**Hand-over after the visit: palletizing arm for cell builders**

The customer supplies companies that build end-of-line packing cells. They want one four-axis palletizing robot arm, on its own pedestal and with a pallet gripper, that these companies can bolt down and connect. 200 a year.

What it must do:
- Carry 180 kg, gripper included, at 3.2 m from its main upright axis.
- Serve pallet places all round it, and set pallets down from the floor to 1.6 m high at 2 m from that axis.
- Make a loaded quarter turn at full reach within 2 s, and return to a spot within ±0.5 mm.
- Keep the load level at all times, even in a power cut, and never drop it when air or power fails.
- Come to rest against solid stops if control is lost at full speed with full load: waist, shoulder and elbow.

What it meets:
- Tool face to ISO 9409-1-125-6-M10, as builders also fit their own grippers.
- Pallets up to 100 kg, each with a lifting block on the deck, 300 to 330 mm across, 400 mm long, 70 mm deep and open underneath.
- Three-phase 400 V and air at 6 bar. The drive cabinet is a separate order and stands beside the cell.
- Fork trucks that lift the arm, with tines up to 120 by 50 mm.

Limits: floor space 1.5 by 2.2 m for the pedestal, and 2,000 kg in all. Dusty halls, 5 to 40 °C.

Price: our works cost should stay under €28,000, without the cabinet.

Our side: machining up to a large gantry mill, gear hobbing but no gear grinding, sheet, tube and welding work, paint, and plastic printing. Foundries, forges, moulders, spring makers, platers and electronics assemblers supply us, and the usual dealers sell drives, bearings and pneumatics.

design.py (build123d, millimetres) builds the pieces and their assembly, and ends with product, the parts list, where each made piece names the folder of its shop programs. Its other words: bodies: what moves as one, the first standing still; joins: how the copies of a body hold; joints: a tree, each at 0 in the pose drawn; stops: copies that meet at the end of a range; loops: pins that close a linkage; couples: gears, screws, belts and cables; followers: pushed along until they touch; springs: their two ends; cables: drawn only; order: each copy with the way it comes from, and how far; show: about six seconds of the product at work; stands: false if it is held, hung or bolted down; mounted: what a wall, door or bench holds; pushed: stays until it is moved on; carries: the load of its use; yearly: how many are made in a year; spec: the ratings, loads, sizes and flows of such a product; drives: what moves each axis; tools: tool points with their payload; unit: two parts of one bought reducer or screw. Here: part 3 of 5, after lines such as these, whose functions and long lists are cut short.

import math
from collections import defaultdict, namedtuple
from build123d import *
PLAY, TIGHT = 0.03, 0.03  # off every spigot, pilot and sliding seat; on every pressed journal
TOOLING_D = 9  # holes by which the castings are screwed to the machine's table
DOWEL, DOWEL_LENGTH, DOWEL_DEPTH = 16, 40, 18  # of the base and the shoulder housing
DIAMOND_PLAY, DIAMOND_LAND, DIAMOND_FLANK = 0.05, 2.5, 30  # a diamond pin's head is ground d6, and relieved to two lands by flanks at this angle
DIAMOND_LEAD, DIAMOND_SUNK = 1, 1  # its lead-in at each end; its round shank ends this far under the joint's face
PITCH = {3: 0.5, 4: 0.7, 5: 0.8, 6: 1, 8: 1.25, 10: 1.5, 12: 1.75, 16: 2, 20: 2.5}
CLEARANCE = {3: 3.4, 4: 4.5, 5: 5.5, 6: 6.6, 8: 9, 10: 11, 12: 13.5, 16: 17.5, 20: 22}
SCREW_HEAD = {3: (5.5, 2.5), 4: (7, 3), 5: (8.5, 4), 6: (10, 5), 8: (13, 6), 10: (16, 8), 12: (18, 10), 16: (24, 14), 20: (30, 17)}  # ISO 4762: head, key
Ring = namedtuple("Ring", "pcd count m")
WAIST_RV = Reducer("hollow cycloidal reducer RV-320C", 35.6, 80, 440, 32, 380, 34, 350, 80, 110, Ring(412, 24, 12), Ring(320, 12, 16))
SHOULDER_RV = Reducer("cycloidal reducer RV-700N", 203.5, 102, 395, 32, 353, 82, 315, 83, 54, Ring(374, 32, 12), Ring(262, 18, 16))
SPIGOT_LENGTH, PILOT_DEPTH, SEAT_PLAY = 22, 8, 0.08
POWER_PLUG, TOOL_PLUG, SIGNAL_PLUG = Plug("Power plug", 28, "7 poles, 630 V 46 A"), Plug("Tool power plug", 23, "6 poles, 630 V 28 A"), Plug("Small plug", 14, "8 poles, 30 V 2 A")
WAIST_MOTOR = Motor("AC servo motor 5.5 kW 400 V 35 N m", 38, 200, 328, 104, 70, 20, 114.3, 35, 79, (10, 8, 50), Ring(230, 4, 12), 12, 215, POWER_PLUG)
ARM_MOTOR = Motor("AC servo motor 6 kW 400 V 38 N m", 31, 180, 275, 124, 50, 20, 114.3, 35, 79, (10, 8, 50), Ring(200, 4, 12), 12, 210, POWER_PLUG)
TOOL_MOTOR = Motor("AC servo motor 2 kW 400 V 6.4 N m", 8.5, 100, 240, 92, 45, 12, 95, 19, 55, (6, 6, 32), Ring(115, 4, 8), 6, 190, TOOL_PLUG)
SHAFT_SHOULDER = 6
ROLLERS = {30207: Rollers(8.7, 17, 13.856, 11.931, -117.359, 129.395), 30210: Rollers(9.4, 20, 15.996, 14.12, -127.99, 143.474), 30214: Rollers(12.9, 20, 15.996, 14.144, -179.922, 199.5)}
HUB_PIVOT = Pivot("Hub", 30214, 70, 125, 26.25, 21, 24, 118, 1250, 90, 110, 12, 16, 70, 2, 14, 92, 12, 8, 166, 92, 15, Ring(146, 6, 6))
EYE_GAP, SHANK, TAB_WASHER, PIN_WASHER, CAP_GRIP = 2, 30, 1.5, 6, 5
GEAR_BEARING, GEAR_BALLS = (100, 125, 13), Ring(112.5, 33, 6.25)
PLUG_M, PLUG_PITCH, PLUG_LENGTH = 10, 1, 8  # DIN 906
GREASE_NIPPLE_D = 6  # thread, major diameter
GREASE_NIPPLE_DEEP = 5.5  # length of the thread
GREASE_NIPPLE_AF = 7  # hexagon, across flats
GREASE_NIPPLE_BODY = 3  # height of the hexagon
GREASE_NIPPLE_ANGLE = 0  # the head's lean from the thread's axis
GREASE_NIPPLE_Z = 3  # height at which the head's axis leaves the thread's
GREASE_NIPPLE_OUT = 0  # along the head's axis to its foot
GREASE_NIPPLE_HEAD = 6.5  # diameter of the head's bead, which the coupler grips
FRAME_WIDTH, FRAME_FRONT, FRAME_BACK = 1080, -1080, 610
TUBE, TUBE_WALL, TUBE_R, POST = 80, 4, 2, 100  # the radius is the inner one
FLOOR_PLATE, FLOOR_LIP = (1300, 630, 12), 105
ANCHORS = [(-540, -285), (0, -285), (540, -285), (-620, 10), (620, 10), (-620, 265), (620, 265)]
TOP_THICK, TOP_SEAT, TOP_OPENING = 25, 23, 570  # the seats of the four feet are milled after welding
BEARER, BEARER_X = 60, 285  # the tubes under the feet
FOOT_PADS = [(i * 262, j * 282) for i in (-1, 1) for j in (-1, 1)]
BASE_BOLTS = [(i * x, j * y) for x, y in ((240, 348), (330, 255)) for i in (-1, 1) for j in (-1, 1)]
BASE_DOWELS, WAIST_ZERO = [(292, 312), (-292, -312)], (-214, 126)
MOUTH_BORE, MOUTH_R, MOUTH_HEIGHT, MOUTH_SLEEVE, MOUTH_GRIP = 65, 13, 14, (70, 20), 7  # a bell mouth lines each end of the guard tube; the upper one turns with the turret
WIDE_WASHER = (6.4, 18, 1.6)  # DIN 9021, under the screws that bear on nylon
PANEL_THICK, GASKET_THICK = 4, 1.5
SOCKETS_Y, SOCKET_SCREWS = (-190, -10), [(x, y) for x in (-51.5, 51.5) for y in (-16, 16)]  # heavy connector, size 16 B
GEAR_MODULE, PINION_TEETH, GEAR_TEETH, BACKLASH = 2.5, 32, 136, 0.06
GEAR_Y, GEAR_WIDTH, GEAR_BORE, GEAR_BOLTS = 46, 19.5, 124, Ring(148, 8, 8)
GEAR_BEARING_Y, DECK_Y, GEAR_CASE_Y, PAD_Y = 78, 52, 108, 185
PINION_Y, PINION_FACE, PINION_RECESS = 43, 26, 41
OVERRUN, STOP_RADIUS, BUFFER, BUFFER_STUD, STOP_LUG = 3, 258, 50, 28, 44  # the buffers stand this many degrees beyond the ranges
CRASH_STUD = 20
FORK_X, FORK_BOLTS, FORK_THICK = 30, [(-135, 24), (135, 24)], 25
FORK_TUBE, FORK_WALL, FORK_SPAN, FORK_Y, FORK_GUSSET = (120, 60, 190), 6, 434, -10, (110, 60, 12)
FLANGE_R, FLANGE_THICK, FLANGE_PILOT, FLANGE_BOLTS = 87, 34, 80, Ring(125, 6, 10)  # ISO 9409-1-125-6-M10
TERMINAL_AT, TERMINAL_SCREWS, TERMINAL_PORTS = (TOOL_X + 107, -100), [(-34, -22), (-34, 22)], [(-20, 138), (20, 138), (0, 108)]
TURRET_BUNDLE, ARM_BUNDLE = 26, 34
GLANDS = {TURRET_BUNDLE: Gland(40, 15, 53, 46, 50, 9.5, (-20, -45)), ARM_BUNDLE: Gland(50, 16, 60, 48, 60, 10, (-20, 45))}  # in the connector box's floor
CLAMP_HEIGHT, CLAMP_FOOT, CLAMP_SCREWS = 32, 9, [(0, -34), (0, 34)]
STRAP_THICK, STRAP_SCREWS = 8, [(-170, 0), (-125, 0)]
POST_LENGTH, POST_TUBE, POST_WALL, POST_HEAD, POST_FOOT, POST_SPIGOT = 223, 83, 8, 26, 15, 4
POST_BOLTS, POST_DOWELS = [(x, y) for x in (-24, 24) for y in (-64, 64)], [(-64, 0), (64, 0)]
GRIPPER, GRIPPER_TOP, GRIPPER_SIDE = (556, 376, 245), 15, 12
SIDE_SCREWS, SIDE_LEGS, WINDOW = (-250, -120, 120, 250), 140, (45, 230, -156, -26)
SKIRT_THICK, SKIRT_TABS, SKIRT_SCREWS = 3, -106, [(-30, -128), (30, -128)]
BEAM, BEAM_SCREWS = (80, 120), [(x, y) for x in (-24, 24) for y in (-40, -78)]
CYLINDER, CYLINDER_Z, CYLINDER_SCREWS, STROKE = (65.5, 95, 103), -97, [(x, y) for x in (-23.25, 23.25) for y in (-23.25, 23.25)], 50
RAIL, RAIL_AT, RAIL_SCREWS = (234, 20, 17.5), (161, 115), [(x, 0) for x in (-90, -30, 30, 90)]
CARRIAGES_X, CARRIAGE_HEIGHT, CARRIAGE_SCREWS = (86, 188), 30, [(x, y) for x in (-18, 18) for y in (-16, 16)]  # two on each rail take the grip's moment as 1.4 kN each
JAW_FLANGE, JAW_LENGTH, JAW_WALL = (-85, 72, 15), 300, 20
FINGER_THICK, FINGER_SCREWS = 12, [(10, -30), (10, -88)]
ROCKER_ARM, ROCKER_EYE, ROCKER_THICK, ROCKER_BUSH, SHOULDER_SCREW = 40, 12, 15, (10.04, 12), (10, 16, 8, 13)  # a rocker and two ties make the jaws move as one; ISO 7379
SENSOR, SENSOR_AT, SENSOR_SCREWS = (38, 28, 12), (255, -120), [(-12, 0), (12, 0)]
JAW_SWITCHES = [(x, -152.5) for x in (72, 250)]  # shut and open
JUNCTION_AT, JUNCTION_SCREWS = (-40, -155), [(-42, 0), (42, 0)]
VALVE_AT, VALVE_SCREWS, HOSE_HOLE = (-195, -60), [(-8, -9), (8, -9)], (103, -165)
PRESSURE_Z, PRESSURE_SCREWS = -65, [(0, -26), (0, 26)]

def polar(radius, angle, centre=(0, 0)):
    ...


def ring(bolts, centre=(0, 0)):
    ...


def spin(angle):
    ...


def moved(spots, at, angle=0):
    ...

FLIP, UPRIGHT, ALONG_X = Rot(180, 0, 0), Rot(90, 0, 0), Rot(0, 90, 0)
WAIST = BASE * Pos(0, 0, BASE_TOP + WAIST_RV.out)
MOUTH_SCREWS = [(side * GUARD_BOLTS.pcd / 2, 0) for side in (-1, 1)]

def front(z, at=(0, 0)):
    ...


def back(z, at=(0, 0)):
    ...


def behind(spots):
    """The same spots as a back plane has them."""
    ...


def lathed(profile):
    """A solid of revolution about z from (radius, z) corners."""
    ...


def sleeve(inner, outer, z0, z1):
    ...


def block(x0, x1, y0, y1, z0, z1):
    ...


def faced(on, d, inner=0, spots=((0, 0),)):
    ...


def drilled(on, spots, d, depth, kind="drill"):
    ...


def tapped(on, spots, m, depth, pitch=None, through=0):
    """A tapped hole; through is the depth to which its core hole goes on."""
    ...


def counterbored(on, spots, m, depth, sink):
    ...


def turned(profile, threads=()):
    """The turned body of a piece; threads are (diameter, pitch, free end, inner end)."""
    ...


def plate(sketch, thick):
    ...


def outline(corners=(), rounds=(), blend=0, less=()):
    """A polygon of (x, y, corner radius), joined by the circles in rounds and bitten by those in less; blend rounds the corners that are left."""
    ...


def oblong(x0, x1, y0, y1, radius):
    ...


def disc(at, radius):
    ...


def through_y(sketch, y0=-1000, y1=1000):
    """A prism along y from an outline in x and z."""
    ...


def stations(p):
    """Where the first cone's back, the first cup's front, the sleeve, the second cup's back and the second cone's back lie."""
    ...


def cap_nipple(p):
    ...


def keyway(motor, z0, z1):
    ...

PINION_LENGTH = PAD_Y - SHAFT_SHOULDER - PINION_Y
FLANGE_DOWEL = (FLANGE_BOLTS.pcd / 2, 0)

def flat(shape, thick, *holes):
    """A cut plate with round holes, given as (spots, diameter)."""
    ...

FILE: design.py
def make_clamp_strap():
    with BuildPart() as strap:
        flat(outline([(-186, -18, 5), (-20, -18, 8), (-20, -46, 5), (20, -46, 5), (20, 46, 5), (-20, 46, 5), (-20, 18, 8), (-186, 18, 5)]), STRAP_THICK, (STRAP_SCREWS, CLEARANCE[8]))
        tapped(front(STRAP_THICK), CLAMP_SCREWS, 6, STRAP_THICK + 2)
    return strap.part


TERMINAL, TERMINAL_THICK = (48, 76, 160), 4  # foot, width, height; the bend's radius is the thickness


def make_terminal_bracket():
    (foot, wide, high), t = TERMINAL, TERMINAL_THICK
    with BuildPart() as bracket:
        add(through_y(outline([(-foot, 0), (0, 0, 2 * t), (0, high), (-t, high), (-t, t, t), (-foot, t)]), -wide / 2, wide / 2))
        drilled(front(t), TERMINAL_SCREWS, CLEARANCE[6], t + 1)
        drilled(Plane.YZ, TERMINAL_PORTS, 16.5, t + 1)
    return bracket.part


def box_tube(wide, high, length, mitre=False, wall=TUBE_WALL):
    """Hollow section along x."""
    with BuildPart() as tube:
        with BuildSketch(Plane.YZ):
            RectangleRounded(wide, high, wall + TUBE_R)
            RectangleRounded(wide - 2 * wall, high - 2 * wall, TUBE_R, mode=Mode.SUBTRACT)
        extrude(amount=length / 2, both=True)
        if mitre:
            extrude(outline([(side * (length / 2 - wide / 2 + y), y) for side, y in ((1, -wide), (1, wide), (-1, wide), (-1, -wide))]), high, both=True, mode=Mode.INTERSECT)
    return tube.part


def make_long_tube():
    return box_tube(TUBE, TUBE, FRAME_BACK - FRAME_FRONT, True)


def make_end_tube():
    return box_tube(TUBE, TUBE, FRAME_WIDTH, True)


def make_cross_tube():
    return box_tube(TUBE, TUBE, FRAME_WIDTH - 2 * TUBE)


def make_bearer_tube():
    return box_tube(BEARER, TUBE, FRAME_BACK - 1.5 * TUBE)


def make_frame_post():
    return box_tube(TUBE, TUBE, POST)


def make_floor_plate():
    x, y, thick = FLOOR_PLATE
    with BuildPart() as floor:
        flat(oblong(-x / 2, x / 2, -y / 2, y / 2, 6), thick, (ANCHORS, 22))
    return floor.part


def make_top_plate():
    with BuildPart() as top:
        flat(oblong(-FRAME_WIDTH / 2, FRAME_WIDTH / 2, -FRAME_BACK, FRAME_BACK, 6) - disc((0, 0), TOP_OPENING / 2), TOP_THICK)
        drilled(front(TOP_THICK), [(i * 110, j * 380) for i in (-1, 1) for j in (-1, 1)], TOOLING_D, TOP_THICK + 1, "tooling")
        faced(front(TOP_SEAT), 184, spots=FOOT_PADS)
        tapped(front(TOP_SEAT), BASE_BOLTS, 20, TOP_SEAT + 5)
        drilled(front(TOP_SEAT), BASE_DOWELS, DOWEL, DOWEL_DEPTH, "ream")
    return top.part


# The robot is lifted by the tunnels in its base. Should a fork be put into these pockets, they and their two bolts of class 10.9 bear it too.
def make_fork_plate():
    inner, outer, low = (FORK_SPAN - FORK_TUBE[0]) / 2 - 6, (FORK_SPAN + FORK_TUBE[0]) / 2 + 6, FORK_Y - FORK_TUBE[1] - 5
    half = [(inner, -57, 4), (inner, low, 4), (outer, low, 4), (outer, DECK_Y, 4)]
    with BuildPart() as fork:
        flat(outline(half + [(-x, *rest) for x, *rest in half[::-1]]), FORK_THICK, (FORK_BOLTS, CLEARANCE[20]))
    return fork.part


def make_fork_pocket():
    return box_tube(*FORK_TUBE, wall=FORK_WALL)


def make_fork_gusset():
    long, high, thick = FORK_GUSSET
    with BuildPart() as gusset:
        flat(outline([(8, 0), (long, 0), (long, 8), (10, high), (0, high), (0, 8)]), thick)
    return gusset.part


# ---- Gripper; z = 0 is the top of its frame
def post_spigot(z, bore):
    """The corners of the spigot that centres the tube for welding."""
    r, top = POST_TUBE / 2 - POST_WALL - 0.2, z + POST_SPIGOT
    return [(r, z), (r, top - 0.5), (r - 0.5, top), (bore + 1, top), (bore, top - 1)]


def make_post_head():
    pilot, bore = (FLANGE_PILOT - PLAY) / 2, 25
    with BuildPart() as head:
        turned([(bore, -6), (pilot - 1, -6), (pilot, -5), (pilot, 0), (80, 0), (80, POST_HEAD - 1), (79, POST_HEAD), *post_spigot(POST_HEAD, bore)])
        counterbored(front(POST_HEAD), ring(FLANGE_BOLTS), 10, POST_HEAD + 1, 11)
        drilled(front(POST_HEAD), [FLANGE_DOWEL], 10, POST_HEAD + 1, "ream")
    return head.part


def make_post_tube():
    with BuildPart() as tube:
        add(sleeve(POST_TUBE - 2 * POST_WALL, POST_TUBE, 0, POST_LENGTH - POST_HEAD - POST_FOOT))
    return tube.part


def make_post_foot():
    r, bore = 83, 25
    with BuildPart() as foot:
        turned([(bore, 1), (bore + 2, -1), (r, -1), (r, POST_FOOT - 1), (r - 1, POST_FOOT), *post_spigot(POST_FOOT, bore)])
        drilled(front(POST_FOOT), ring(FLANGE_BOLTS), 18, POST_FOOT + 2)  # the head's screws go through these on their driver
        faced(back(0), 2 * r + 4, 2 * bore)
        tapped(back(0), POST_BOLTS, 12, POST_FOOT + 4)
        drilled(back(0), POST_DOWELS, 10, POST_FOOT + 1, "ream")
    return foot.part


def make_gripper_top():
    x, y, t = GRIPPER[0] / 2, GRIPPER[1] / 2, GRIPPER_TOP
    with BuildPart() as top:
        flat(outline([(-x, -y), (x, -y), (x, y), (-x, y)]), t, ([(side * HOSE_HOLE[0], side * HOSE_HOLE[1]) for side in (-1, 1)], 22), (POST_BOLTS, CLEARANCE[12]))
        drilled(front(t), POST_DOWELS, 10, t + 1, "ream")
        tapped(back(0), behind(s for at in JAW_SWITCHES for s in moved(SENSOR_SCREWS, at)), 4, 10)
        tapped(back(0), [s for i in (-1, 1) for j in (-1, 1) for s in moved(RAIL_SCREWS, (i * RAIL_AT[0], j * RAIL_AT[1]))], 5, t + 2)
        tapped(front(t, VALVE_AT), VALVE_SCREWS, 3, 9)
        tapped(front(t, JUNCTION_AT), JUNCTION_SCREWS, 3, 9)
        for side in (-1, 1):
            tapped(Plane((0, side * y, t / 2), x_dir=(1, 0, 0), z_dir=(0, side, 0)), [(s, 0) for s in SIDE_SCREWS], 6, 16)
    return top.part


def side_outline(low, high):
    """What lies between two heights, less the two windows."""
    inner, outer, sill, head = WINDOW
    return oblong(-GRIPPER[0] / 2, GRIPPER[0] / 2, low, high, 3) - [oblong(a, b, sill, head, 6) for a, b in ((-outer, -inner), (inner, outer))]


TAB_SCREWS = [s for side in (-1, 1) for s in moved(SENSOR_SCREWS, (side * SENSOR_AT[0], SENSOR_AT[1]))]
PRESSURE_SEAT = Plane((-GRIPPER[0] / 2, PRESSURE_Z, GRIPPER_SIDE / 2), x_dir=(0, 0, 1), z_dir=(-1, 0, 0))


def make_gripper_side():
    with BuildPart() as side:
        flat(side_outline(-SIDE_LEGS, 0), GRIPPER_SIDE, ([(s, -GRIPPER_TOP / 2) for s in SIDE_SCREWS], CLEARANCE[6]), (BEAM_SCREWS, CLEARANCE[12]))
        tapped(front(GRIPPER_SIDE), TAB_SCREWS + SKIRT_SCREWS, 4, GRIPPER_SIDE + 2)
        tapped(PRESSURE_SEAT, PRESSURE_SCREWS, 4, 10)
    return side.part


def make_gripper_skirt():
    with BuildPart() as skirt:
        flat(side_outline(-GRIPPER[2], SKIRT_TABS), SKIRT_THICK, (TAB_SCREWS + SKIRT_SCREWS, CLEARANCE[4]))
    return skirt.part


BEAM_Z = -GRIPPER_TOP - BEAM[1]
JAW_AT = (BEAM[0] / 2 + CYLINDER[2], 0, -GRIPPER_TOP - CARRIAGE_HEIGHT)
ROCKER_DROP = (SHOULDER_SCREW[1] + ROCKER_THICK) / 2  # from a shoulder screw's seat to the underside of what turns on it
JAW_HEIGHT = JAW_AT[2] - BEAM_Z + ROCKER_DROP
ROCKER_ANGLE = math.degrees(math.acos(-STROKE / 2 / ROCKER_ARM))
ROCKER_PIN = polar(ROCKER_ARM, ROCKER_ANGLE)
TIE_LENGTH = JAW_AT[0] + JAW_WALL / 2 - ROCKER_PIN[0]
JAW_SCREWS = [s for x in CARRIAGES_X for side in (-1, 1) for s in moved(CARRIAGE_SCREWS, (x - JAW_AT[0], side * RAIL_AT[1]))]
JAW_SECTION = [(JAW_FLANGE[0], 0), (JAW_FLANGE[1], 0), (JAW_FLANGE[1], -JAW_FLANGE[2]), (JAW_WALL, -JAW_FLANGE[2]), (JAW_WALL, -JAW_HEIGHT), (0, -JAW_HEIGHT), (0, -JAW_FLANGE[2]), (JAW_FLANGE[0], -JAW_FLANGE[2])]


def shoulder_taps(on, spots):
    tapped(on, spots, SHOULDER_SCREW[2], SHOULDER_SCREW[3] + 5)


def make_gripper_beam():
    with BuildPart() as beam:
        add(block(-BEAM[0] / 2, BEAM[0] / 2, -GRIPPER[1] / 2, GRIPPER[1] / 2, BEAM_Z, -GRIPPER_TOP))
        drilled(back(BEAM_Z), POST_BOLTS, CLEARANCE[12], BEAM[1] + 1)
        shoulder_taps(back(BEAM_Z), [(0, 0)])
        for turn in (0, 180):
            tapped(Plane(spin(turn) * Plane.XZ.offset(GRIPPER[1] / 2).location), BEAM_SCREWS, 12, 27)
            tapped(Plane(spin(turn) * Pos(BEAM[0] / 2, 0, CYLINDER_Z) * Plane.YZ.location), CYLINDER_SCREWS, 6, 18)
    return beam.part


def make_jaw():
    with BuildPart() as jaw:
        add(through_y(outline(JAW_SECTION), -JAW_LENGTH / 2, JAW_LENGTH / 2))
        drilled(front(0), JAW_SCREWS, CLEARANCE[5], JAW_FLANGE[2] + 1)
        drilled(Plane((JAW_WALL, 0, CYLINDER_Z - JAW_AT[2]), x_dir=(0, 1, 0), z_dir=(1, 0, 0)), [(0, 0)], CLEARANCE[10], JAW_WALL + 1)
        shoulder_taps(back(-JAW_HEIGHT), behind([(JAW_WALL / 2, ROCKER_PIN[1])]))
        for side in (-1, 1):
            tapped(Plane((0, side * JAW_LENGTH / 2, 0), x_dir=(1, 0, 0), z_dir=(0, side, 0)), [(x, -side * z) for x, z in FINGER_SCREWS], 10, 26)
    return jaw.part


def make_rocker():
    with BuildPart() as rocker:
        with BuildSketch(mode=Mode.PRIVATE) as shape:
            SlotCenterToCenter(2 * ROCKER_ARM, 2 * ROCKER_EYE)
        plate(shape.sketch, ROCKER_THICK)
        drilled(back(0), [(0, 0)], ROCKER_BUSH[1], ROCKER_THICK + 1, "ream")
        shoulder_taps(back(0), [(-ROCKER_ARM, 0), (ROCKER_ARM, 0)])
    return rocker.part


def make_jaw_tie():
    with BuildPart() as tie:
        with BuildSketch(mode=Mode.PRIVATE) as shape, Locations((TIE_LENGTH / 2, 0)):
            SlotCenterToCenter(TIE_LENGTH, 2 * ROCKER_EYE)
        plate(shape.sketch, ROCKER_THICK)
        drilled(back(0), [(0, 0), (TIE_LENGTH, 0)], ROCKER_BUSH[1], ROCKER_THICK + 1, "ream")
    return tie.part


def make_finger():
    toe = [(22, -331, 6), (-20, -331, 2), (-20, -319, 1), (2, -321, 2)]  # it rises toward its tip, so that the load's weight draws the jaws in
    with BuildPart() as finger:
        flat(outline([(-8, -16, 4), (28, -16, 4), (28, -205, 20), (42, -240, 12), *toe, (10, -246, 20), (-8, -205, 20)]), FINGER_THICK, (FINGER_SCREWS, CLEARANCE[10]))
    return finger.part


def solid(*adds, less=()):
    with BuildPart() as part:
        add(list(adds))
        if less:
            add(list(less), mode=Mode.SUBTRACT)
    return part.part


def hexagon(flats, z0, z1):
    return Solid.extrude(Face(Wire.make_polygon([(*polar(flats / math.sqrt(3), 60 * k), z0) for k in range(6)])), (0, 0, z1 - z0))


def pins(spots, d, z0, z1):
    return [Pos(*spot) * sleeve(0, d, z0, z1) for spot in spots]


def thread(male, d, a, b, pitch=None):
    return {"male": male, "d": d, "pitch": pitch or PITCH[d], "from": list(a), "to": list(b)}


def make_screw(m, length):
    head, key = SCREW_HEAD[m]
    return solid(lathed([(0, -length), (m / 2, -length), (m / 2, 0), (head / 2, 0), (head / 2, 0.9 * m), (head / 2 - 0.1 * m, m), (0, m)]), less=[hexagon(key, 0.45 * m, m)])


def make_bolt(m, length):
    return solid(sleeve(0, m, -length, 0), hexagon(1.5 * m, 0, 0.625 * m))


def make_ring(inner, outer, length):
    return solid(sleeve(inner, outer, 0, length))


def make_diamond_pin(d, length, depth):
    """Its shank is pressed in to the given depth; its head bears on two lands, which lie on y, and is free along x."""
    r, head, land, lead, shank = (d + TIGHT) / 2, (d - DIAMOND_PLAY) / 2, DIAMOND_LAND / 2, DIAMOND_LEAD, depth - DIAMOND_SUNK
    slope = math.tan(math.radians(DIAMOND_FLANK))
    apex = math.sqrt(head ** 2 - land ** 2) + land / slope
    with BuildPart() as pin:
        add(lathed([(0, 0), (r - lead, 0), (r, lead), (r, shank), (head, shank), (head, length - lead), (head - lead, length), (0, length)]))
        with BuildSketch(Plane.XY.offset(shank)):
            Circle(d)
            Polygon((apex * slope, 0), (0, apex), (-apex * slope, 0), (0, -apex), align=None, mode=Mode.SUBTRACT)
        extrude(amount=length - shank, mode=Mode.SUBTRACT)
    return pin.part


def make_o_ring(bore):
    return solid(Solid.make_torus(bore / 2 + 1, 1))


def make_lip_seal(shaft, outer, width):
    a, b = shaft / 2, outer / 2
    step = (b - a) / 4
    return solid(lathed([(a + step, 0), (b, 0), (b, width), (b - step, width), (b - step, 0.3 * width), (a + 1.8 * step, 0.3 * width), (a + 1.4 * step, 0.95 * width), (a - 0.2, 0.65 * width)]))


def make_bearing_cup(p):
    rollers = ROLLERS[p.bearing]
    low, high = (0.04 + (z - rollers.apex) * math.tan(math.radians(rollers.angle)) for z in (0, p.cup))
    with BuildPart() as cup:
        add(lathed([(low, 0), (p.od / 2, 0), (p.od / 2, p.cup), (high, p.cup)]))
        fillet(cup.edges().filter_by(GeomType.CIRCLE).group_by(Axis.Z)[0].sort_by(SortBy.RADIUS)[-1], 1.5)
    return cup.part


def make_bearing_cone(p):
    """The inner ring with its rollers and cage."""
    d, count, angle, lean, apex, reach = ROLLERS[p.bearing]
    taper, long, nose = math.tan(math.radians(angle - lean)), 0.68 * p.cone, p.width - p.cone
    low, high = p.width - 0.87 * p.cone, p.width - 0.19 * p.cone
    r_low, r_high = ((z - apex) * math.tan(math.radians(2 * lean - angle)) + 0.05 for z in (low, high))
    cage, flare = (p.bore + p.od) / 4 + 0.2 * d, 0.41 * p.cone * math.tan(math.radians(lean))
    with BuildPart() as cone:
        with Locations((0, 0, (low + high) / 2)):
            Cone(cage - flare, cage + flare, 0.82 * p.cone)
            Cone(cage - flare - 0.12 * d, cage + flare - 0.12 * d, 0.82 * p.cone, mode=Mode.SUBTRACT)
        with Locations(*[spin(360 * k / count) * Pos(0, 0, apex) * Rot(0, lean, 0) * Pos(0, 0, reach) for k in range(count)]):
            Cone((reach - long / 2) * taper, (reach + long / 2) * taper, long)
        add(lathed([(p.bore / 2, nose), (r_low + 0.12 * d, nose), (r_low + 0.12 * d, low), (r_low, low), (r_high, high), (r_high + 0.35 * d, high), (r_high + 0.35 * d, p.width), (p.bore / 2, p.width)]))
        fillet(cone.edges().filter_by(GeomType.CIRCLE).group_by(Axis.Z)[-1].sort_by(SortBy.RADIUS)[0], 2 if p is HUB_PIVOT else 1.5)
    return cone.part


def make_gear_bearing_ring(side):
    """The inner (-1) or the outer ring (1)."""
    (pitch, _, ball), width = GEAR_BALLS, GEAR_BEARING[2]
    seat, lip = GEAR_BEARING[side > 0], pitch + side * 0.6 * ball
    with BuildPart() as race:
        with BuildSketch(Plane.XZ):
            with Locations(((seat + lip) / 4, width / 2)):
                Rectangle(abs(seat - lip) / 2, width)
            chamfer(vertices(), 0.04 * width)
            with Locations((pitch / 2, width / 2)):
                Circle(0.52 * ball, mode=Mode.SUBTRACT)
        revolve(axis=Axis.Z)
    return race.part


def make_gear_bearing_balls():
    (pitch, count, ball), middle = GEAR_BALLS, GEAR_BEARING[2] / 2
    with BuildPart() as balls:
        add(sleeve(pitch - 0.35 * ball, pitch + 0.35 * ball, middle - 0.2 * ball, middle + 0.6 * ball))
        with Locations((0, 0, middle)), PolarLocations(pitch / 2, count):
            Sphere(ball / 2)
    return balls.part


def make_locknut(p):
    return solid(sleeve(p.thread, p.nut_d, 0, p.nut_w), less=[spin(90 * k) * block(p.nut_d / 2 - 2.5, p.nut_d, -p.tab / 2, p.tab / 2, 0, p.nut_w) for k in range(4)])


def make_tab_washer(p):
    return solid(sleeve(p.thread + 0.2, p.nut_d + 2, 0, TAB_WASHER), block(p.thread / 2 - 2.5, p.thread / 2 + 2, 0.1 - p.tab / 2, p.tab / 2 - 0.1, 0, TAB_WASHER))


# A reducer's z = 0 is the seat of its flange; the output lies toward +z.
def levels(rv):
    """Along z: the start of the first main bearing, of the discs, of the second bearing, of the output plate, and of the spur gears' bay."""
    return [-rv.back + share * (rv.back + rv.out) for share in (0.08, 0.22, 0.54, 0.68, 0.8)]


def crank_spots(rv, turn=0):
    return [polar(0.17 * rv.carrier + rv.centre / 4, 120 * k + turn) for k in range(3)]


def make_reducer_case(rv):
    a, b, c, d, _ = levels(rv)
    r, spigot, body, nose = rv.carrier / 2, (rv.spigot - PLAY) / 2, rv.spigot / 2 - 7, rv.out - (30 if rv is SHOULDER_RV else 12)
    shape = lathed([(r + 0.05, -rv.back), (body, -rv.back), (body, -SPIGOT_LENGTH), (spigot, -SPIGOT_LENGTH), (spigot, -11.4), (spigot - 1.6, -11.4), (spigot - 1.6, -8.6), (spigot, -8.6), (spigot, 0),
                    (rv.flange / 2, 0), (rv.flange / 2, rv.thick), (spigot - 2, rv.thick), (spigot - 2, nose), (r + 0.05, nose), (r + 0.05, d), (r, d), (r, c), (0.92 * r, c), (0.92 * r, b), (r, b), (r, a), (r + 0.05, a)])
    return solid(shape, less=pins(ring(rv.case_bolts), CLEARANCE[rv.case_bolts.m], 0, rv.thick))


def make_reducer_bearing(rv):
    a, b, *_ = levels(rv)
    return make_ring(0.86 * rv.carrier + 0.06, rv.carrier, b - a - 0.03)


def make_reducer_carrier(rv):
    a, b, c, d, bay = levels(rv)
    r, bore, well = (rv.carrier - PLAY) / 2, rv.centre / 2 + 0.05, rv.out_bolts.pcd / 2 - 0.75 * rv.out_bolts.m
    seat = 0.43 * rv.carrier
    plates = [lathed([(bore, -rv.back), (r, -rv.back), (r, a), (seat, a), (seat, b), (bore, b)]), lathed([(bore, c), (seat, c), (seat, d), (r, d), (r, rv.out), (well, rv.out), (well, bay), (bore, bay)])]
    return solid(*plates, *pins(crank_spots(rv, 60), 0.13 * rv.carrier, b, c),
                 less=pins(crank_spots(rv), 0.1 * rv.carrier, a, bay) + pins(ring(rv.out_bolts), rv.out_bolts.m, rv.out - 1.9 * rv.out_bolts.m, rv.out))


def make_reducer_disc(rv):
    _, b, c, *_ = levels(rv)
    thick, lobes = (c - b) / 2 - 0.5, 39
    rim = Wire([Edge.make_spline([Vector(polar(rv.carrier * (0.447 + 0.008 * (-1) ** k), 180 * k / lobes)) for k in range(2 * lobes)], periodic=True)])
    return solid(Solid.extrude(Face(rim), (0, 0, thick)), less=pins([(0, 0)], rv.centre + 4, 0, thick) + pins(crank_spots(rv), 0.1 * rv.carrier, 0, thick) + pins(crank_spots(rv, 60), 0.15 * rv.carrier, 0, thick))


def sun(rv):
    """Diameter of the input's teeth."""
    return rv.centre if rv is WAIST_RV else 0.6 * rv.centre


def make_reducer_crank(rv):
    a, *_, bay = levels(rv)
    return solid(sleeve(0, 0.1 * rv.carrier, a, bay + 1), sleeve(0, 2 * crank_spots(rv)[0][0] - sun(rv) - 0.4, bay + 1, rv.out - 6))


def make_centre_sleeve():
    r, rv = WAIST_RV.centre / 2, WAIST_RV
    seat, bearing, top = (GEAR_BORE - PLAY) / 2, GEAR_BEARING[0] / 2, -GEAR_BEARING_Y - GEAR_BEARING[2]
    return solid(lathed([(42, rv.out - 6), (r, rv.out - 6), (r, -rv.back - 0.1), (84, -rv.back - 0.1), (84, -GEAR_Y), (seat, -GEAR_Y), (seat, -GEAR_Y - 16), (54, -GEAR_Y - 20), (54, -GEAR_BEARING_Y),
                         (bearing, -GEAR_BEARING_Y), (bearing, top), (42, top)]), less=pins(ring(GEAR_BOLTS), 8, -GEAR_Y, -rv.back))


def input_grip(rv, motor, gap):
    """The input gear's length, and where its screw's head bears."""
    return gap - SHAFT_SHOULDER + rv.out - 6, motor.shaft_length - SHAFT_SHOULDER + (28 if motor.centre_m == 12 else 14)


def make_input_gear(rv, motor, gap):
    (length, seat), socket = input_grip(rv, motor, gap), motor.shaft_length - SHAFT_SHOULDER + 1
    return solid(sleeve(0, rv.centre, 0, socket + 10), sleeve(0, sun(rv), socket, length),
                 less=[sleeve(0, motor.shaft, 0, socket), keyway(motor, 0, socket), sleeve(0, CLEARANCE[motor.centre_m], 0, length), sleeve(0, SCREW_HEAD[motor.centre_m][0] + 2, seat, length)])


# A motor's z = 0 is its flange; the shaft points to +z, the sockets to +x.
def motor_room(m):
    """Diameter of the stator's seat, and z of its front, of the brake's front and of the rear shield."""
    return m.bolts.pcd - 3.2 * m.bolts.m, -m.flange - 14, -0.72 * m.length, 16 - m.length

def sockets(m):
    """Each socket's place, its plug, and that plug's size beside the largest."""
    places = (Pos(m.side / 2, 0, -m.socket_at), m.plug), (Pos(m.cap / 2 + 2, 0, -m.length - m.cap_length / 2), SIGNAL_PLUG)
    return [(at * ALONG_X, plug, plug.m / POWER_PLUG.m) for at, plug in places]


def cover_screws(m):
    """Size, length, seat and spots of the screws in the encoder's cap and, on the large motors, in the rear shield."""
    cap, shield = (4, 6, -m.length - m.cap_length, ring(Ring(m.cap - 22, 4, 4))), (6, 12, -m.length, ring(Ring(m.bolts.pcd - 46, 4, 6)))
    return [cap] if m is TOOL_MOTOR else [cap, shield]


EYE_BOLTS_Z, EYE_BOSS, EYE_SHANK = (-70, -150), 6, 13  # DIN 580, M8


def make_motor_case(m):
    (room, first, _, last), half, corner = motor_room(m), m.side / 2, m.bolts.pcd / 2 - m.bolts.m * 0.9
    frame = block(-half, half, -half, half, -m.length, -m.flange) & spin(45) * block(-corner, corner, -corner, corner, -m.length, 0)
    frame = frame.solid().chamfer(3, None, frame.faces().sort_by(Axis.Z)[0].edges())
    cap = lathed([(0, 0), (m.cap / 2, 0), (m.cap / 2, 6 - m.length - m.cap_length), (m.cap / 2 - 6, -m.length - m.cap_length), (0, -m.length - m.cap_length)])
    bosses = [at * shape for at, plug, k in sockets(m) for shape in (block(-21 * k, 21 * k, -21 * k, 21 * k, -6, 4 * k), sleeve(0, plug.m, 0, 22 * k))]
    eyes = [Pos(0, half + EYE_BOSS, z) * UPRIGHT for z in EYE_BOLTS_Z if m is ARM_MOTOR]
    bosses += [at * sleeve(0, 22, 0, EYE_BOSS + 1) for at in eyes]
    seams = [block(-half, half, -half, half, z - 1, z + 1) - (block(1 - half, half - 1, 1 - half, half - 1, z - 1, z + 1) & spin(45) * block(1 - corner, corner - 1, 1 - corner, corner - 1, z - 1, z + 1))
             for z in (first - 8, last + 6)]
    flutes = [spin(45 + 90 * k) * block(corner - 3, corner + 1, y - 4, y + 4, last + 12, first - 14) for k in range(4) for y in (-24, -8, 8, 24) if m is ARM_MOTOR]
    bosses += [block(-24, 24, half - 1, half + 1, last + 10, last + 78)] * (m is WAIST_MOTOR)  # the rating plate
    return solid(Solid.extrude(oblong(-half, half, -half, half, 0.08 * m.side).face(), (0, 0, -m.flange)), frame, cap, sleeve(m.spigot - 16, m.spigot - PLAY, 0, 7), *bosses,
                 less=[sleeve(m.spigot - 3.2, m.spigot, 2.1, 4.9), sleeve(0, room, last, first), sleeve(0, m.shaft + 5.1, -m.length - 4, 0), sleeve(0, 2 * m.shaft, last - 12, first + 18), sleeve(0, m.cap - 14, 6 - m.length - m.cap_length, -m.length - 2),
                       *pins(ring(m.bolts), CLEARANCE[m.bolts.m], -m.flange, 0), *seams, *flutes, *(at * sleeve(0, 8, 0, EYE_SHANK + 1) for at in eyes),
                       *(hole for d, length, z, spots in cover_screws(m) for hole in pins(spots, d, z, z + length + 1))])


def make_motor_stator(m):
    room, first, brake, _ = motor_room(m)
    return solid(sleeve(0.6 * room, room, brake + 20, first - 20), sleeve(0.66 * room, 0.9 * room, brake + 3, first - 3))


def make_motor_brake(m):
    room, _, brake, last = motor_room(m)
    return solid(sleeve(m.shaft + 5.2, 0.85 * room, last, brake))


def make_motor_bearing(m):
    return make_ring(m.shaft + 5.06, 2 * m.shaft, 12)


def make_motor_encoder(m):
    return solid(sleeve(0, 60, -m.length - 30, -m.length - 2), less=[sleeve(0, 9.1, -m.length - 20, -m.length)])


def key_bar(m):
    wide, high, long = m.key
    with BuildPart() as key:
        with BuildSketch():
            SlotOverall(long, wide)
        extrude(amount=high)
    return key.part


def key_seat(m):
    return Pos(m.shaft / 2 - 0.6 * m.key[1], 0, m.shaft_length - 6 - m.key[2] / 2) * ALONG_X


def make_key(m):
    with BuildPart() as key:
        add(key_bar(m))
        chamfer(key.edges().filter_by(Plane.XY), m.key[0] / 20)
    return key.part


def make_motor_rotor(m):
    room, first, brake, last = motor_room(m)
    return solid(sleeve(0, m.shaft - 0.02, 0, m.shaft_length), sleeve(0, m.shaft + 5, -m.length, SHAFT_SHOULDER), sleeve(0, m.shaft + 12, brake + 1, first + 5.95), sleeve(0, 0.6 * room - 1.5, brake + 20, first - 20),
                 sleeve(0, 9, -m.length - 18, last), less=[key_seat(m) * key_bar(m), sleeve(0, m.centre_m, m.shaft_length - 2.3 * m.centre_m, m.shaft_length)])


def make_motor_plug(plug):
    """An angled plug; its lead leaves along x."""
    k = plug.m / POWER_PLUG.m
    return solid(sleeve(0, 44 * k, 4 * k, 30 * k), sleeve(0, 38 * k, 30 * k, 62 * k), sleeve(0, 32 * k, 62 * k, PLUG_TAIL[2] * k), Pos(0, 0, PLUG_TAIL[2] * k) * Solid.make_sphere(18 * k),
                 Pos(0, 0, PLUG_TAIL[2] * k) * ALONG_X * lathed([(0, 0), (16 * k, 0), (16 * k, 40 * k), (19 * k, 40 * k), (19 * k, 62 * k), (12 * k, 66 * k), (11 * k, PLUG_TAIL[0] * k), (0, PLUG_TAIL[0] * k)]),
                 less=[sleeve(0, plug.m, 0, 23 * k)])


PLUG_TAIL = (88, 0, 98)


def make_eye_bolt():
    return solid(sleeve(0, 8, -EYE_SHANK, 0), sleeve(0, 20, 0, 6), Pos(0, 0, 18) * ALONG_X * Solid.make_torus(14, 4))


def make_grease_plug():
    return solid(sleeve(0, PLUG_M, -PLUG_LENGTH, 0), less=[hexagon(5, -4, 0)])


def make_grease_nipple_nipple():
    lean = math.radians(GREASE_NIPPLE_ANGLE)
    along = (math.sin(lean), 0, math.cos(lean))
    with BuildPart() as nipple:
        Cylinder(GREASE_NIPPLE_D / 2, GREASE_NIPPLE_DEEP, align=(Align.CENTER, Align.CENTER, Align.MAX))
        chamfer(nipple.edges().group_by(Axis.Z)[0], 0.6)
        with BuildSketch():
            RegularPolygon(GREASE_NIPPLE_AF / 2, 6, major_radius=False, rotation=30)  # a flat faces +x
        extrude(amount=GREASE_NIPPLE_BODY)
        with BuildSketch(Plane(origin=(0, 0, GREASE_NIPPLE_Z), x_dir=(along[2], 0, -along[0]), z_dir=(0, -1, 0))):  # half the head
            f = GREASE_NIPPLE_OUT
            Polygon((0, 0), (3, 0), (3, f), (2.45, f + 1.4), (2.45, f + 2.8), (GREASE_NIPPLE_HEAD / 2, f + 3.8), (GREASE_NIPPLE_HEAD / 2, f + 4.9), (1.6, f + 7.5), (0, f + 7.5), align=None)
        revolve(axis=Axis((0, 0, GREASE_NIPPLE_Z), along))
        with Locations(Plane(origin=(0, 0, GREASE_NIPPLE_Z), x_dir=(along[2], 0, -along[0]), z_dir=along).offset(GREASE_NIPPLE_OUT + 7.5)):
            Cylinder(1, 1, mode=Mode.SUBTRACT)
            with Locations((0, 0, -0.9)):
                Sphere(0.9)  # the ball that closes it
        with Locations((0, 0, -GREASE_NIPPLE_DEEP)):
            Cylinder(1.25, GREASE_NIPPLE_DEEP + GREASE_NIPPLE_Z, align=(Align.CENTER, Align.CENTER, Align.MIN), mode=Mode.SUBTRACT)
    return nipple.part


def make_vent():
    return solid(sleeve(0, PLUG_M, -8, 0), hexagon(14, 0, 6), less=[sleeve(0, 5, -8, 6)])


def make_buffer():
    return solid(sleeve(0, 10, -BUFFER_STUD, 0), lathed([(0, 0), (BUFFER / 2, 0), (BUFFER / 2, BUFFER - 3), (BUFFER / 2 - 3, BUFFER), (0, BUFFER)]))


def make_crash_buffer(size):
    return solid(sleeve(0, 10, -CRASH_STUD, 0), lathed([(0, 0), (size.d / 2, 0), (size.d / 2, size.length - (size.d - size.nose) / 2), (size.nose / 2, size.length), (0, size.length)]))


def make_clamp(bundle):
    along = Pos(0, 0, CLAMP_HEIGHT) * ALONG_X
    return solid(block(-11, 11, -42, 42, 0, CLAMP_FOOT), block(-11, 11, -26, 26, 0, CLAMP_HEIGHT), along * sleeve(0, 56, -9, 9), along * sleeve(0, bundle + 12, -25, 25),
                 less=[along * sleeve(0, bundle + 1, -25, 25), *pins(CLAMP_SCREWS, CLEARANCE[6], 0, CLAMP_FOOT)])


def coding_pins(side):
    """They stand on one side in the power connector and on the other in the signal connector, so that neither hood enters the wrong socket."""
    return [(-35, side * 11), (35, side * 11), (35, 0)]


def make_socket_housing(side):
    shell = solid(block(-56.5, 56.5, -21.5, 21.5, 0, 4), block(-46.5, 46.5, -21.5, 21.5, 0, 29), block(-42, 42, -17, 17, -16, 0), less=[block(-40, 40, -16, 16, 12, 29), *pins(SOCKET_SCREWS, CLEARANCE[4], 0, 4)])
    return solid(shell, *pins(coding_pins(side), 4, 12, 26))


HOOD_LENGTH = 130


def make_plug_hood(side):
    shell = through_y(outline([(-46.5, 29), (46.5, 29), (46.5, 60, 10), (34, 100, 8), (-34, 100, 8), (-46.5, 60, 10)]), -21.5, 21.5)
    levers = [block(x - 5, x + 5, y - 1.5, y + 1.5, 14, 48) for x in (-28, 28) for y in (-23, 23)]
    return solid(shell, block(-40, 40, -16, 16, 13, 29), hexagon(38, 100, 112), sleeve(0, 34, 112, HOOD_LENGTH), *levers, less=pins(coding_pins(side), 4.4, 13, 27))


def make_bulkhead_union():
    return solid(sleeve(8, 16, -22, 0), hexagon(20, 0, 6), sleeve(8, 15, 6, 24), less=[sleeve(0, 8, -22, 24)])


def make_nut(m, flats, thick):
    return solid(hexagon(flats, 0, thick), less=[sleeve(0, m, 0, thick)])


def make_gland(bundle):
    m, length, flats, high, *_ = GLANDS[bundle]
    return solid(sleeve(0, m, -length, 0), hexagon(flats, 0, 11), sleeve(0, flats - 7, 0, high), hexagon(flats, 18, high - 10), less=[sleeve(0, bundle, -length, high)])


def make_gland_nut(bundle):
    gland = GLANDS[bundle]
    return make_nut(gland.m, gland.nut_flats, gland.nut)


def make_set_screw():
    return solid(sleeve(0, 8, -10, 0), less=[hexagon(4, -3.9, 0)])


def make_standoff():
    return solid(hexagon(5.5, 0, 10), sleeve(0, 3, -PANEL_THICK, 0), less=[sleeve(0, 3, 3, 10)])


CYLINDER_CAP, AIR_THREAD = 16.4, (9.73, 0.907)  # ISO 21287, G1/8
CYLINDER_PORTS = [Pos(0, -CYLINDER[0] / 2, z) * UPRIGHT for z in (CYLINDER_CAP / 2, CYLINDER[1] - CYLINDER_CAP / 2)]


def make_cylinder_body():
    (side, length, _), cap = CYLINDER, CYLINDER_CAP
    half = side / 2
    with BuildPart() as body:
        for z, across, height in ((0, side, cap), (cap, side - 0.6, length - 2 * cap), (length - cap, side, cap)):
            with BuildSketch(Plane.XY.offset(z)):
                RectangleRounded(across, across, 0.1 * side)
            extrude(amount=height)
        grooves = [spin(turn) * block(half - deep, half - top, -wide / 2, wide / 2, cap, length - cap) for turn in (0, 90, 180) for deep, top, wide in ((2.5, 0, 5.2), (4.5, 2.3, 6.4))]
        add([*grooves, *pins(CYLINDER_SCREWS, 6.8, 0, length), *pins(CYLINDER_SCREWS, 8, 0, 16), *pins(CYLINDER_SCREWS, 8, length - 16, length), sleeve(0, 12, 0, 2),
             *(port * sleeve(0, AIR_THREAD[0], -7.5, 0) for port in CYLINDER_PORTS), sleeve(0, 16.2, cap, length), sleeve(0, 20, length - 1, length)], mode=Mode.SUBTRACT)
    return body.part


def make_cylinder_rod():
    top = CYLINDER[2]
    return solid(lathed([(0, CYLINDER_CAP + 0.5), (8, CYLINDER_CAP + 0.5), (8, top - 0.5), (7.5, top), (5, top), (5, top - 16), (0, top - 16)]), less=[spin(turn) * block(6.5, 9, -8, 8, top - 7, top) for turn in (0, 180)])


FITTING_HEIGHT = 19


def make_hose_fitting():
    return solid(sleeve(0, AIR_THREAD[0], -6, 0), hexagon(13, 0, 5), sleeve(0, 12, 0, FITTING_HEIGHT), less=[sleeve(0, 4.5, -6, 2), sleeve(0, 6.2, 2, FITTING_HEIGHT)])


CHECK_HEIGHT, CHECK_PILOT = 36, Pos(0, -20, 16) * UPRIGHT


def make_check_valve():
    return solid(sleeve(0, AIR_THREAD[0], -6, 0), hexagon(14, 0, 5), sleeve(0, 13.8, 0, CHECK_HEIGHT), CHECK_PILOT * sleeve(0, 10, -20, 0),
                 less=[sleeve(0, 4.5, -6, CHECK_HEIGHT), sleeve(0, 6.2, CHECK_HEIGHT - 14, CHECK_HEIGHT), CHECK_PILOT * sleeve(0, 4.2, -12, 0)])


def make_pressure_switch():
    return solid(block(-6, 6, -32, 32, 0, 3), block(-15, 15, -20, 20, 0, 32), *(Pos(x, 20, 18) * UPRIGHT * sleeve(0, 9, -10, 0) for x in (-10, 10)), less=pins(PRESSURE_SCREWS, CLEARANCE[4], 0, 3))


def make_shoulder_screw():
    d, length, m, stub = SHOULDER_SCREW
    return solid(lathed([(0, -stub), (m / 2, -stub), (m / 2, -2.8), (3.1, -2.8), (3.1, 0), (d / 2, 0), (d / 2, length), (8, length), (8, length + 6.4), (7.4, length + 7), (0, length + 7)]), less=[hexagon(5, length + 2.8, length + 7)])


def rail_bar(length, play=0):
    _, wide, high = RAIL
    return block(-length / 2, length / 2, -wide / 2 - play, wide / 2 + play, 0, high + play) - [block(-length, length, y - 2.7 + play, y + 2.7 - play, 8 + play, 13 - play) for y in (-wide / 2, wide / 2)]


def make_rail():
    return solid(rail_bar(RAIL[0]), less=pins(RAIL_SCREWS, 6, 0, 9) + pins(RAIL_SCREWS, 9.5, 9, RAIL[2]))


def make_carriage():
    return solid(block(-25.25, 25.25, -22, 22, 4.6, CARRIAGE_HEIGHT), block(-38.75, 38.75, -21, 21, 4.6, CARRIAGE_HEIGHT - 1), less=[rail_bar(80, 0.04), *pins(CARRIAGE_SCREWS, 5, CARRIAGE_HEIGHT - 7, CARRIAGE_HEIGHT)])


def make_valve():
    return solid(block(-42, 42, -13.5, 13.5, 0, 18), block(-76, 76, -13, 13, 0, 18), *(Pos(x, 13.5, 9) * UPRIGHT * sleeve(0, 13, -16, 0) for x in (-9.5, 9.5)), Pos(0, -13.5, 9) * UPRIGHT * sleeve(0, 13, 0, 16),
                 less=pins(VALVE_SCREWS, 3.3, 0, 18))


JUNCTION_PORTS = [(x, y) for y in (-9, 9) for x in (-27, -9, 9, 27)]


def make_junction_box():
    return solid(block(-48, 48, -18, 18, 0, 18), *pins(JUNCTION_PORTS, 10, 0, 30), Pos(0, 0, 9) * ALONG_X * sleeve(0, 14, 46, 62), less=pins(JUNCTION_SCREWS, 3.3, 0, 18))


def make_sensor():
    x, y, high = SENSOR
    return solid(block(-x / 2, x / 2, -y / 2, y / 2, 0, high), less=pins(SENSOR_SCREWS, CLEARANCE[4], 0, high))


# ---- Pieces
WHITE, GREY, BLACK = "#d8d9dc paint", "#b2b4ae paint", "black paint"
IRON, S235, S355, C45, ALLOY, CASE_STEEL, ALUMINIUM = "ductile iron", "mild steel S235", "structural steel S355", "steel C45", "alloy steel 42CrMo4", "case-hardening steel 16MnCr5", "aluminium 6061-T6"
MADE = {
    (IRON, WHITE): ["Base", "Turret", "Shoulder housing", "Horn", "Lower arm", "Triangle", "Rear link", "Front link", "Balancer can"],
    ("aluminium A356", WHITE): ["Forearm", "Wrist", "Connector box"],  # the forearm is heat-treated to T6 before it is machined
    (S235, GREY): ["Floor plate", "Long tube", "End tube", "Cross tube", "Bearer tube", "Frame post"],
    (S235, "#6f7054 paint"): ["Top plate"],
    (S355, BLACK): ["Fork plate", "Fork pocket", "Fork gusset"],
    (S355, WHITE): ["Track end"],
    (S235, WHITE): ["Connector panel", "Hub cover", "Arm hatch", "Terminal bracket", "Post head", "Post tube", "Post foot", "Stop block", "Rear cap"],
    (S235, "zinc steel"): ["Hub bracket", "Clamp strap", "Horn plate", "Slope cam", "Finger", "Guard tube", "Box cover", "Rocker"],
    (S235, "blackened steel"): ["Spring guide"],
    (C45, WHITE): ["Link cap", "Main cap", "Hub cap", "Front cap", "Rod eye"],
    (C45, "zinc steel"): ["Link washer", "Main washer", "Tool flange"],
    (C45, "blackened steel"): ["Link sleeve", "Main sleeve", "Hub sleeve", "Spring plate"],
    (C45, "ground steel"): ["Link spacer", "Main spacer", "Hub spacer"],
    (C45, "chrome"): ["Balancer rod"],
    (ALLOY, "blackened steel"): ["Link pin", "Main pin", "Hub shaft", "Stop pin", "Stop slider"],
    (ALLOY, WHITE): ["Wrist shaft"],
    (CASE_STEEL, WHITE): ["Trunnion"],
    (ALLOY, "bright steel"): ["Waist pinion", "Centre gear"],
    ("spring steel", "blackened steel"): ["Outer spring", "Middle spring", "Inner spring"],
    ("phosphor bronze", "phosphor bronze"): ["Guide bush"],
    (ALUMINIUM, "aluminium"): ["Gripper top", "Gripper side", "Gripper skirt", "Gripper beam", "Jaw", "Jaw tie"],
    ("rubber NBR", "black rubber"): ["Panel gasket"],
    ("PA12", "black plastic"): ["Bell mouth"],
    ("FR4", "green"): ["Battery board"],
}
PIECES = {name: {"folder": name.lower().replace(" ", "_"), "material": material, "finish": finish} for (material, finish), names in MADE.items() for name in names}


def buy(name, what, material=None, finish=None, **more):
    PIECES[name] = {"bought": what, **({"material": material} if material else {}), **({"finish": finish} if finish else {}), **more}
    return name


# ---- Assembly. Each copy gets its place, its body and its step of the order.
# Screws go in with thread-locking compound, and the reducers' output faces and the box cover with liquid gasket; neither is drawn
PLACES, BODIES, JOINS, STEPS = defaultdict(list), defaultdict(list, base=[]), [], [[]]


def copy(name, body, at):
    PLACES[name].append(at)
    BODIES[body].append(f"{name}-{len(PLACES[name])}")
    return BODIES[body][-1]


def way(at, x=0, y=0, z=1):
    return [round(v, 6) for v in (at * Pos(x, y, z)).position - at.position]


def spot(at, *offset):
    return [round(v, 3) for v in (at * Pos(*offset) if offset else at).position]


def step(copies, origin, travel):
    STEPS[-1].append({"put": copies, "from": origin, "travel": travel} if STEPS[-1] else {"put": copies})
    return copies


def fit(name, body, at, origin=None, travel=150):
    """One copy, which comes from origin, or else down its own z."""
    return step([copy(name, body, at)], origin or way(at), travel)[0]


def fit_all(name, body, on, spots, travel=60):
    return step([copy(name, body, on * Pos(*s)) for s in spots], way(on), travel)


def screws(m, length, body, on, spots, travel=0):
    return fit_all(buy(f"Screw M{m}x{length}", f"ISO4762 M{m}x{length}", finish="blackened steel" if m > 6 else "zinc steel"), body, on, spots, travel or length + 10)


def aside():
    STEPS.append([])


def bring(group, origin, travel):
    steps = STEPS.pop()
    STEPS[-1] += [{"group": group, "steps": steps}, {"put": ["@" + group], "from": origin, "travel": travel}]


def o_ring(bore, body, at):
    return fit(buy(f"O ring {bore}", f"ORING {bore}x2", "rubber NBR", "black rubber"), body, at)


def lip_seal(size, body, at, host, origin):
    name = buy(f"Lip seal {size[0]}x{size[1]}", "rotary shaft seal {} x {} x {}, type A, nbr".format(*size), "rubber NBR", "black rubber")
    JOINS.append([fit(name, body, at, origin), host, "press"])


def plugs(body, on, spots=((0, 0),)):
    fit_all(buy("Grease plug", "screw plug DIN906 M10x1", S235, "zinc steel", threads=[thread(True, PLUG_M, (0, 0, 0), (0, 0, -PLUG_LENGTH), PLUG_PITCH)]), body, on, spots, 20)


def nipple(body, on):
    fit(buy("Grease nipple", "grease nipple M6, DIN 71412 A, straight", "zinc steel", "zinc steel", grams=3.1, threads=[thread(True, GREASE_NIPPLE_D, (0, 0, -GREASE_NIPPLE_DEEP), (0, 0, 0))]), body, on, travel=15)


def dowels(d, length, body, on, spots, host, travel=60):
    JOINS.extend([pin, host, "press"] for pin in fit_all(buy(f"Dowel {d}x{length}", f"ISO2338 {d}x{length}"), body, on, spots, travel))


def dowel_and_diamond(d, length, body, on, spots, host):
    """A round dowel at the first spot, and a diamond pin at the second, pressed in with its lands square to the line between the two."""
    (x0, y0), (x1, y1) = spots
    dowels(d, length, body, on, [(x0, y0)], host)
    what = f"diamond locating pin {d} x {length}, shank r6, head {d - DIAMOND_PLAY:g} with lands of {DIAMOND_LAND:g}, hardened and ground"
    at = on * Pos(x1, y1) * spin(math.degrees(math.atan2(y1 - y0, x1 - x0)))
    JOINS.append([fit(buy(f"Diamond pin {d}x{length}", what, "bearing steel 100Cr6", "ground steel"), body, at, travel=60), host, "press"])


def proximity_switch(body, on):
    fit(buy("Proximity switch", "inductive proximity sensor 24 V, 4 mm, fail-safe", "PBT", "black plastic", grams=30), body, on, travel=30)
    screws(4, 20, body, on * Pos(0, 0, SENSOR[2]), SENSOR_SCREWS)


def clamp(bundle, body, on):
    """Screws a harness clamp down, and gives the place of its bore."""
    fit(buy(f"Harness clamp {bundle}", f"hinged conduit clamp {bundle} mm", "PA6", "black plastic"), body, on, travel=20)
    screws(6, 16, body, on * Pos(0, 0, CLAMP_FOOT), CLAMP_SCREWS)
    return on * Pos(0, 0, CLAMP_HEIGHT)


def strap(body, on):
    fit("Clamp strap", body, on, travel=20)
    screws(8, 20, body, on * Pos(0, 0, STRAP_THICK), STRAP_SCREWS)
    return clamp(ARM_BUNDLE, body, on * Pos(0, 0, STRAP_THICK))


def union(body, on, thick):
    fit(buy("Bulkhead union", "bulkhead feed-through M16x1.5 for 8 mm hose or cable", "brass", "nickel", threads=[thread(True, 16, (0, 0, 0), (0, 0, -22), 1.5)]), body, on, travel=40)
    fit(buy("Union nut", "panel nut M16x1.5", "brass", "nickel", threads=[thread(False, 16, (0, 0, 0), (0, 0, 5), 1.5)]), body, on * Pos(0, 0, -thick) * FLIP, travel=25)


# The shoulder's rubber buffers hold the arm's weight and its drive at setting-up speed; a blow at full speed crushes them, and they are changed.
def buffer(body, on):
    what = f"stop buffer {BUFFER} x {BUFFER} of polyurethane rubber, 92 Shore A, with M10 stud"
    fit(buy("Buffer", what, "rubber and steel", "#8d8d88 plastic", grams=150, threads=[thread(True, 10, (0, 0, 0), (0, 0, -BUFFER_STUD))]), body, on, travel=35)


def crash_buffer(name, size, body, on):
    what = f"single-use crash buffer {size.d} x {size.length}, a steel crush tube for {size.kilonewtons} kN over {size.stroke} mm, with M10 stud"
    fit(buy(name, what, S235, "zinc steel", grams=size.grams, threads=[thread(True, 10, (0, 0, 0), (0, 0, -CRASH_STUD))]), body, on, travel=30)


def bell_mouth(body, on):
    fit("Bell mouth", body, on, travel=40)
    fit_all(buy("Wide washer M6", "wide washer 6.4 x 18 x 1.6, DIN 9021", "steel DC01", "zinc steel"), body, on * Pos(0, 0, MOUTH_GRIP), MOUTH_SCREWS, 20)
    screws(6, 16, body, on * Pos(0, 0, MOUTH_GRIP + WIDE_WASHER[2]), MOUTH_SCREWS)


def fix_pin(p, body, on):
    PINS[tuple(spot(on))] = fit(f"{p.name} pin", body, on), on
    seat = on * FLIP * Pos(0, 0, SHANK + 1)
    fit(f"{p.name} washer", body, seat, travel=70)
    screws(12, 30, body, seat * Pos(0, 0, PIN_WASHER), [(0, 0)])


def seal_eye(p, body, on, host):
    """The lip faces outward: it keeps dust out, and lifts for the spent grease that the nipple's charge drives through both bearings."""
    lip_seal((p.collar, p.seal_od, p.seal_w), body, on * Pos(0, 0, EYE_GAP + p.seal_w) * FLIP, host, way(on, z=-1))


def close_pivot(p, pin_body, eye_body, on):
    """Two taper roller bearings back to back, drawn up against their spacer by a slotted nut, under a cap."""
    collar, _, first, second, end = stations(p)
    what = f"taper roller bearing {p.bearing}, {p.bore} x {p.od} x {p.width}"
    cup, cone = (buy(f"{p.name} bearing {ring_name}", what, "bearing steel 100Cr6", "ground steel", grams=round(share * p.grams)) for ring_name, share in (("cup", 0.34), ("cone", 0.66)))
    pin, pin_at = PINS[tuple(spot(on))]
    inner = step([copy(name, body, on * Pos(0, 0, first) * FLIP) for name, body in ((cup, eye_body), (cone, pin_body))], way(on), 110)
    fit(f"{p.name} sleeve", eye_body, on * Pos(0, 0, first), travel=100)
    fit(f"{p.name} spacer", pin_body, on * Pos(0, 0, collar + p.cone), travel=100)
    step([copy(name, body, on * Pos(0, 0, second)) for name, body in ((cup, eye_body), (cone, pin_body))], way(on), 80)
    JOINS.append([inner[1], pin, "press"])
    fit(buy(f"{p.name} tab washer", f"lock washer MB{p.nut}", "steel DC01", "bright steel"), pin_body, pin_at * Pos(0, 0, end), travel=40)
    fit(buy(f"{p.name} locknut", f"slotted nut KM{p.nut}", C45, "bright steel", threads=[thread(False, p.thread, (0, 0, 0), (0, 0, p.nut_w), p.pitch)]), pin_body, on * Pos(0, 0, end + TAB_WASHER), travel=40)
    o_ring(p.od, eye_body, on * Pos(0, 0, p.length - 0.8))
    fit(f"{p.name} cap", eye_body, on * Pos(0, 0, p.length), travel=40)
    screws(p.bolts.m, 16, eye_body, on * Pos(0, 0, p.length + CAP_GRIP), ring(p.bolts))
    nipple(eye_body, on * Pos(*cap_nipple(p), p.length + p.cap))


def reducer(axis, rv, case_body, case_at, carrier_body, carrier_at):
    """The copies of one reducer, but for its input."""
    a, b, c, *_ = levels(rv)
    what = f"{rv.name}, {rv.ratio}:1"
    taps = [thread(False, rv.out_bolts.m, (*s, rv.out), (*s, rv.out - 1.9 * rv.out_bolts.m)) for s in ring(rv.out_bolts)]

    def part(name, share, finish="ground steel", **more):
        return buy(f"{axis} reducer {name}", what, "bearing steel 100Cr6", finish, grams=round(1000 * share * rv.kg), **more)

    return [copy(part("case", 0.3, WHITE), case_body, case_at), copy(part("carrier", 0.38, threads=taps), carrier_body, carrier_at),
            *(copy(part("bearing", 0.035), case_body, case_at * Pos(0, 0, z)) for z in (a + 0.03, c)),
            *(copy(part("disc", 0.085), carrier_body, carrier_at * Pos(0, 0, z + 0.25)) for z in (b, (b + c) / 2)),
            *(copy(part("crank", 0.018), carrier_body, carrier_at * Pos(*s)) for s in crank_spots(rv))]


def fit_reducer(axis, rv, case_body, case_at, carrier_body, carrier_at):
    aside()
    copies = reducer(axis, rv, case_body, case_at, carrier_body, carrier_at)
    if rv is WAIST_RV:
        taps = [thread(False, 8, (*s, -GEAR_Y), (*s, -rv.back)) for s in ring(GEAR_BOLTS)]
        copies.append(copy(buy("Waist reducer input", PIECES["Waist reducer case"]["bought"], CASE_STEEL, "ground steel", grams=3900, threads=taps), "centre gear", case_at))
    step(copies, None, 0)
    o_ring(rv.spigot - 3, case_body, case_at * Pos(0, 0, -10) * FLIP)
    if rv is WAIST_RV:
        fit("Centre gear", "centre gear", WAIST * Pos(0, 0, GEAR_Y))
        screws(8, 30, "centre gear", WAIST * Pos(0, 0, GEAR_Y + GEAR_WIDTH), ring(GEAR_BOLTS))
        what = "thin section bearing {} x {} x {}, radial, 18.3 kN".format(*GEAR_BEARING)  # pressed on by its inner ring; the outer one slides into the turret
        step([copy(buy(f"Gear bearing {name}", what, "bearing steel 100Cr6", "ground steel", grams=grams), body, WAIST * Pos(0, 0, GEAR_BEARING_Y))
              for name, body, grams in (("outer ring", "turret", 142), ("balls", "turret", 38), ("inner ring", "centre gear", 127))], [0, 0, 1], 50)
        JOINS.append(["Gear bearing inner ring-1", "Waist reducer input-1", "press"])
    bring(f"{axis.lower()} reducer", way(case_at), 250)
    screws(rv.case_bolts.m, 55 if rv.case_bolts.m == 12 else 35, case_body, case_at * Pos(0, 0, rv.thick), ring(rv.case_bolts))


def fit_motor(axis, size, m, body, at, tails, rv=None, gap=0):
    """A motor with its key, pinion and plugs; tails turns the two plugs. Gives the places where their leads leave."""
    what, rotor, (_, first, _, last) = f"{m.name}, 4500 rpm at most, with shaft seal, 24 V brake, absolute encoder and thermal protector", f"{axis.lower()} rotor", motor_room(m)

    def part(name, share, material, finish, **more):
        return buy(f"{size} motor {name}", what, material, finish, grams=round(1000 * share * m.kg), **more)

    threads = [thread(True, plug.m, spot(on, 0, 0, 4 * k), spot(on, 0, 0, 22 * k), 1) for on, plug, k in sockets(m)]
    threads += [thread(False, d, (*s, z), (*s, z + length + 1)) for d, length, z, spots in cover_screws(m) for s in spots]
    threads += [thread(False, 8, (0, m.side / 2 + EYE_BOSS, z), (0, m.side / 2 + EYE_BOSS - EYE_SHANK - 1, z)) for z in EYE_BOLTS_Z if m is ARM_MOTOR]
    centre = [thread(False, m.centre_m, (0, 0, m.shaft_length), (0, 0, m.shaft_length - 2.3 * m.centre_m))]
    shaft = at * spin(0 if rv else 180 / PINION_TEETH)
    aside()
    step([copy(part("case", 0.2, "aluminium", BLACK, threads=threads), body, at), copy(part("stator", 0.42, "electrical steel", "copper"), body, at),
          copy(part("rotor", 0.24, C45, "ground steel", threads=centre), rotor, shaft), copy(part("brake", 0.11, C45, "zinc steel"), body, at),
          copy(part("encoder", 0.01, "PA6", "blue plastic"), body, at), *(copy(part("bearing", 0.006, "bearing steel 100Cr6", "ground steel"), body, at * Pos(0, 0, z)) for z in (first + 6, last - 12))], None, 0)
    for d, length, z, spots in cover_screws(m):
        screws(d, length, body, at * back(z).location, spots)
    o_ring(round(m.spigot - 3), body, at * Pos(0, 0, 3.5))
    fit(buy(f"Key {m.key[0]}", "parallel key DIN6885 A {} x {} x {}, steel C45".format(*m.key), C45, "bright steel"), rotor, shaft * key_seat(m), way(shaft, 1, 0, 0), 20)
    if rv:
        fit(buy(f"{axis} reducer input", PIECES[f"{axis} reducer case"]["bought"], CASE_STEEL, "ground steel", grams=1300 if m is ARM_MOTOR else 330), rotor, shaft * Pos(0, 0, SHAFT_SHOULDER))
        screws(m.centre_m, 50 if m.centre_m == 12 else 25, rotor, shaft * Pos(0, 0, SHAFT_SHOULDER + input_grip(rv, m, gap)[1]), [(0, 0)])
    else:
        seat = shaft * Pos(0, 0, SHAFT_SHOULDER + PINION_LENGTH - PINION_RECESS)
        fit("Waist pinion", rotor, seat * Pos(0, 0, PINION_RECESS) * FLIP, way(at))
        fit("Link washer", rotor, seat)
        screws(12, 50, rotor, seat * Pos(0, 0, PIN_WASHER), [(0, 0)])
    bring(f"{axis.lower()} motor", way(at, z=-1), 600)
    screws(m.bolts.m, 40 if m.bolts.m == 12 else 25, body, at * FLIP * Pos(0, 0, m.flange), ring(m.bolts))
    ends = []
    for (on, plug, k), turn in zip(sockets(m), tails):
        fit(buy(plug.name, f"keyed angled motor plug M{plug.m}, {plug.rating}", "aluminium", BLACK, threads=[thread(False, plug.m, (0, 0, 4 * k), (0, 0, 23 * k), 1)]), body, at * on * spin(turn), travel=25 * k)
        ends.append(at * on * spin(turn) * Pos(Vector(PLUG_TAIL) * k))
    return ends
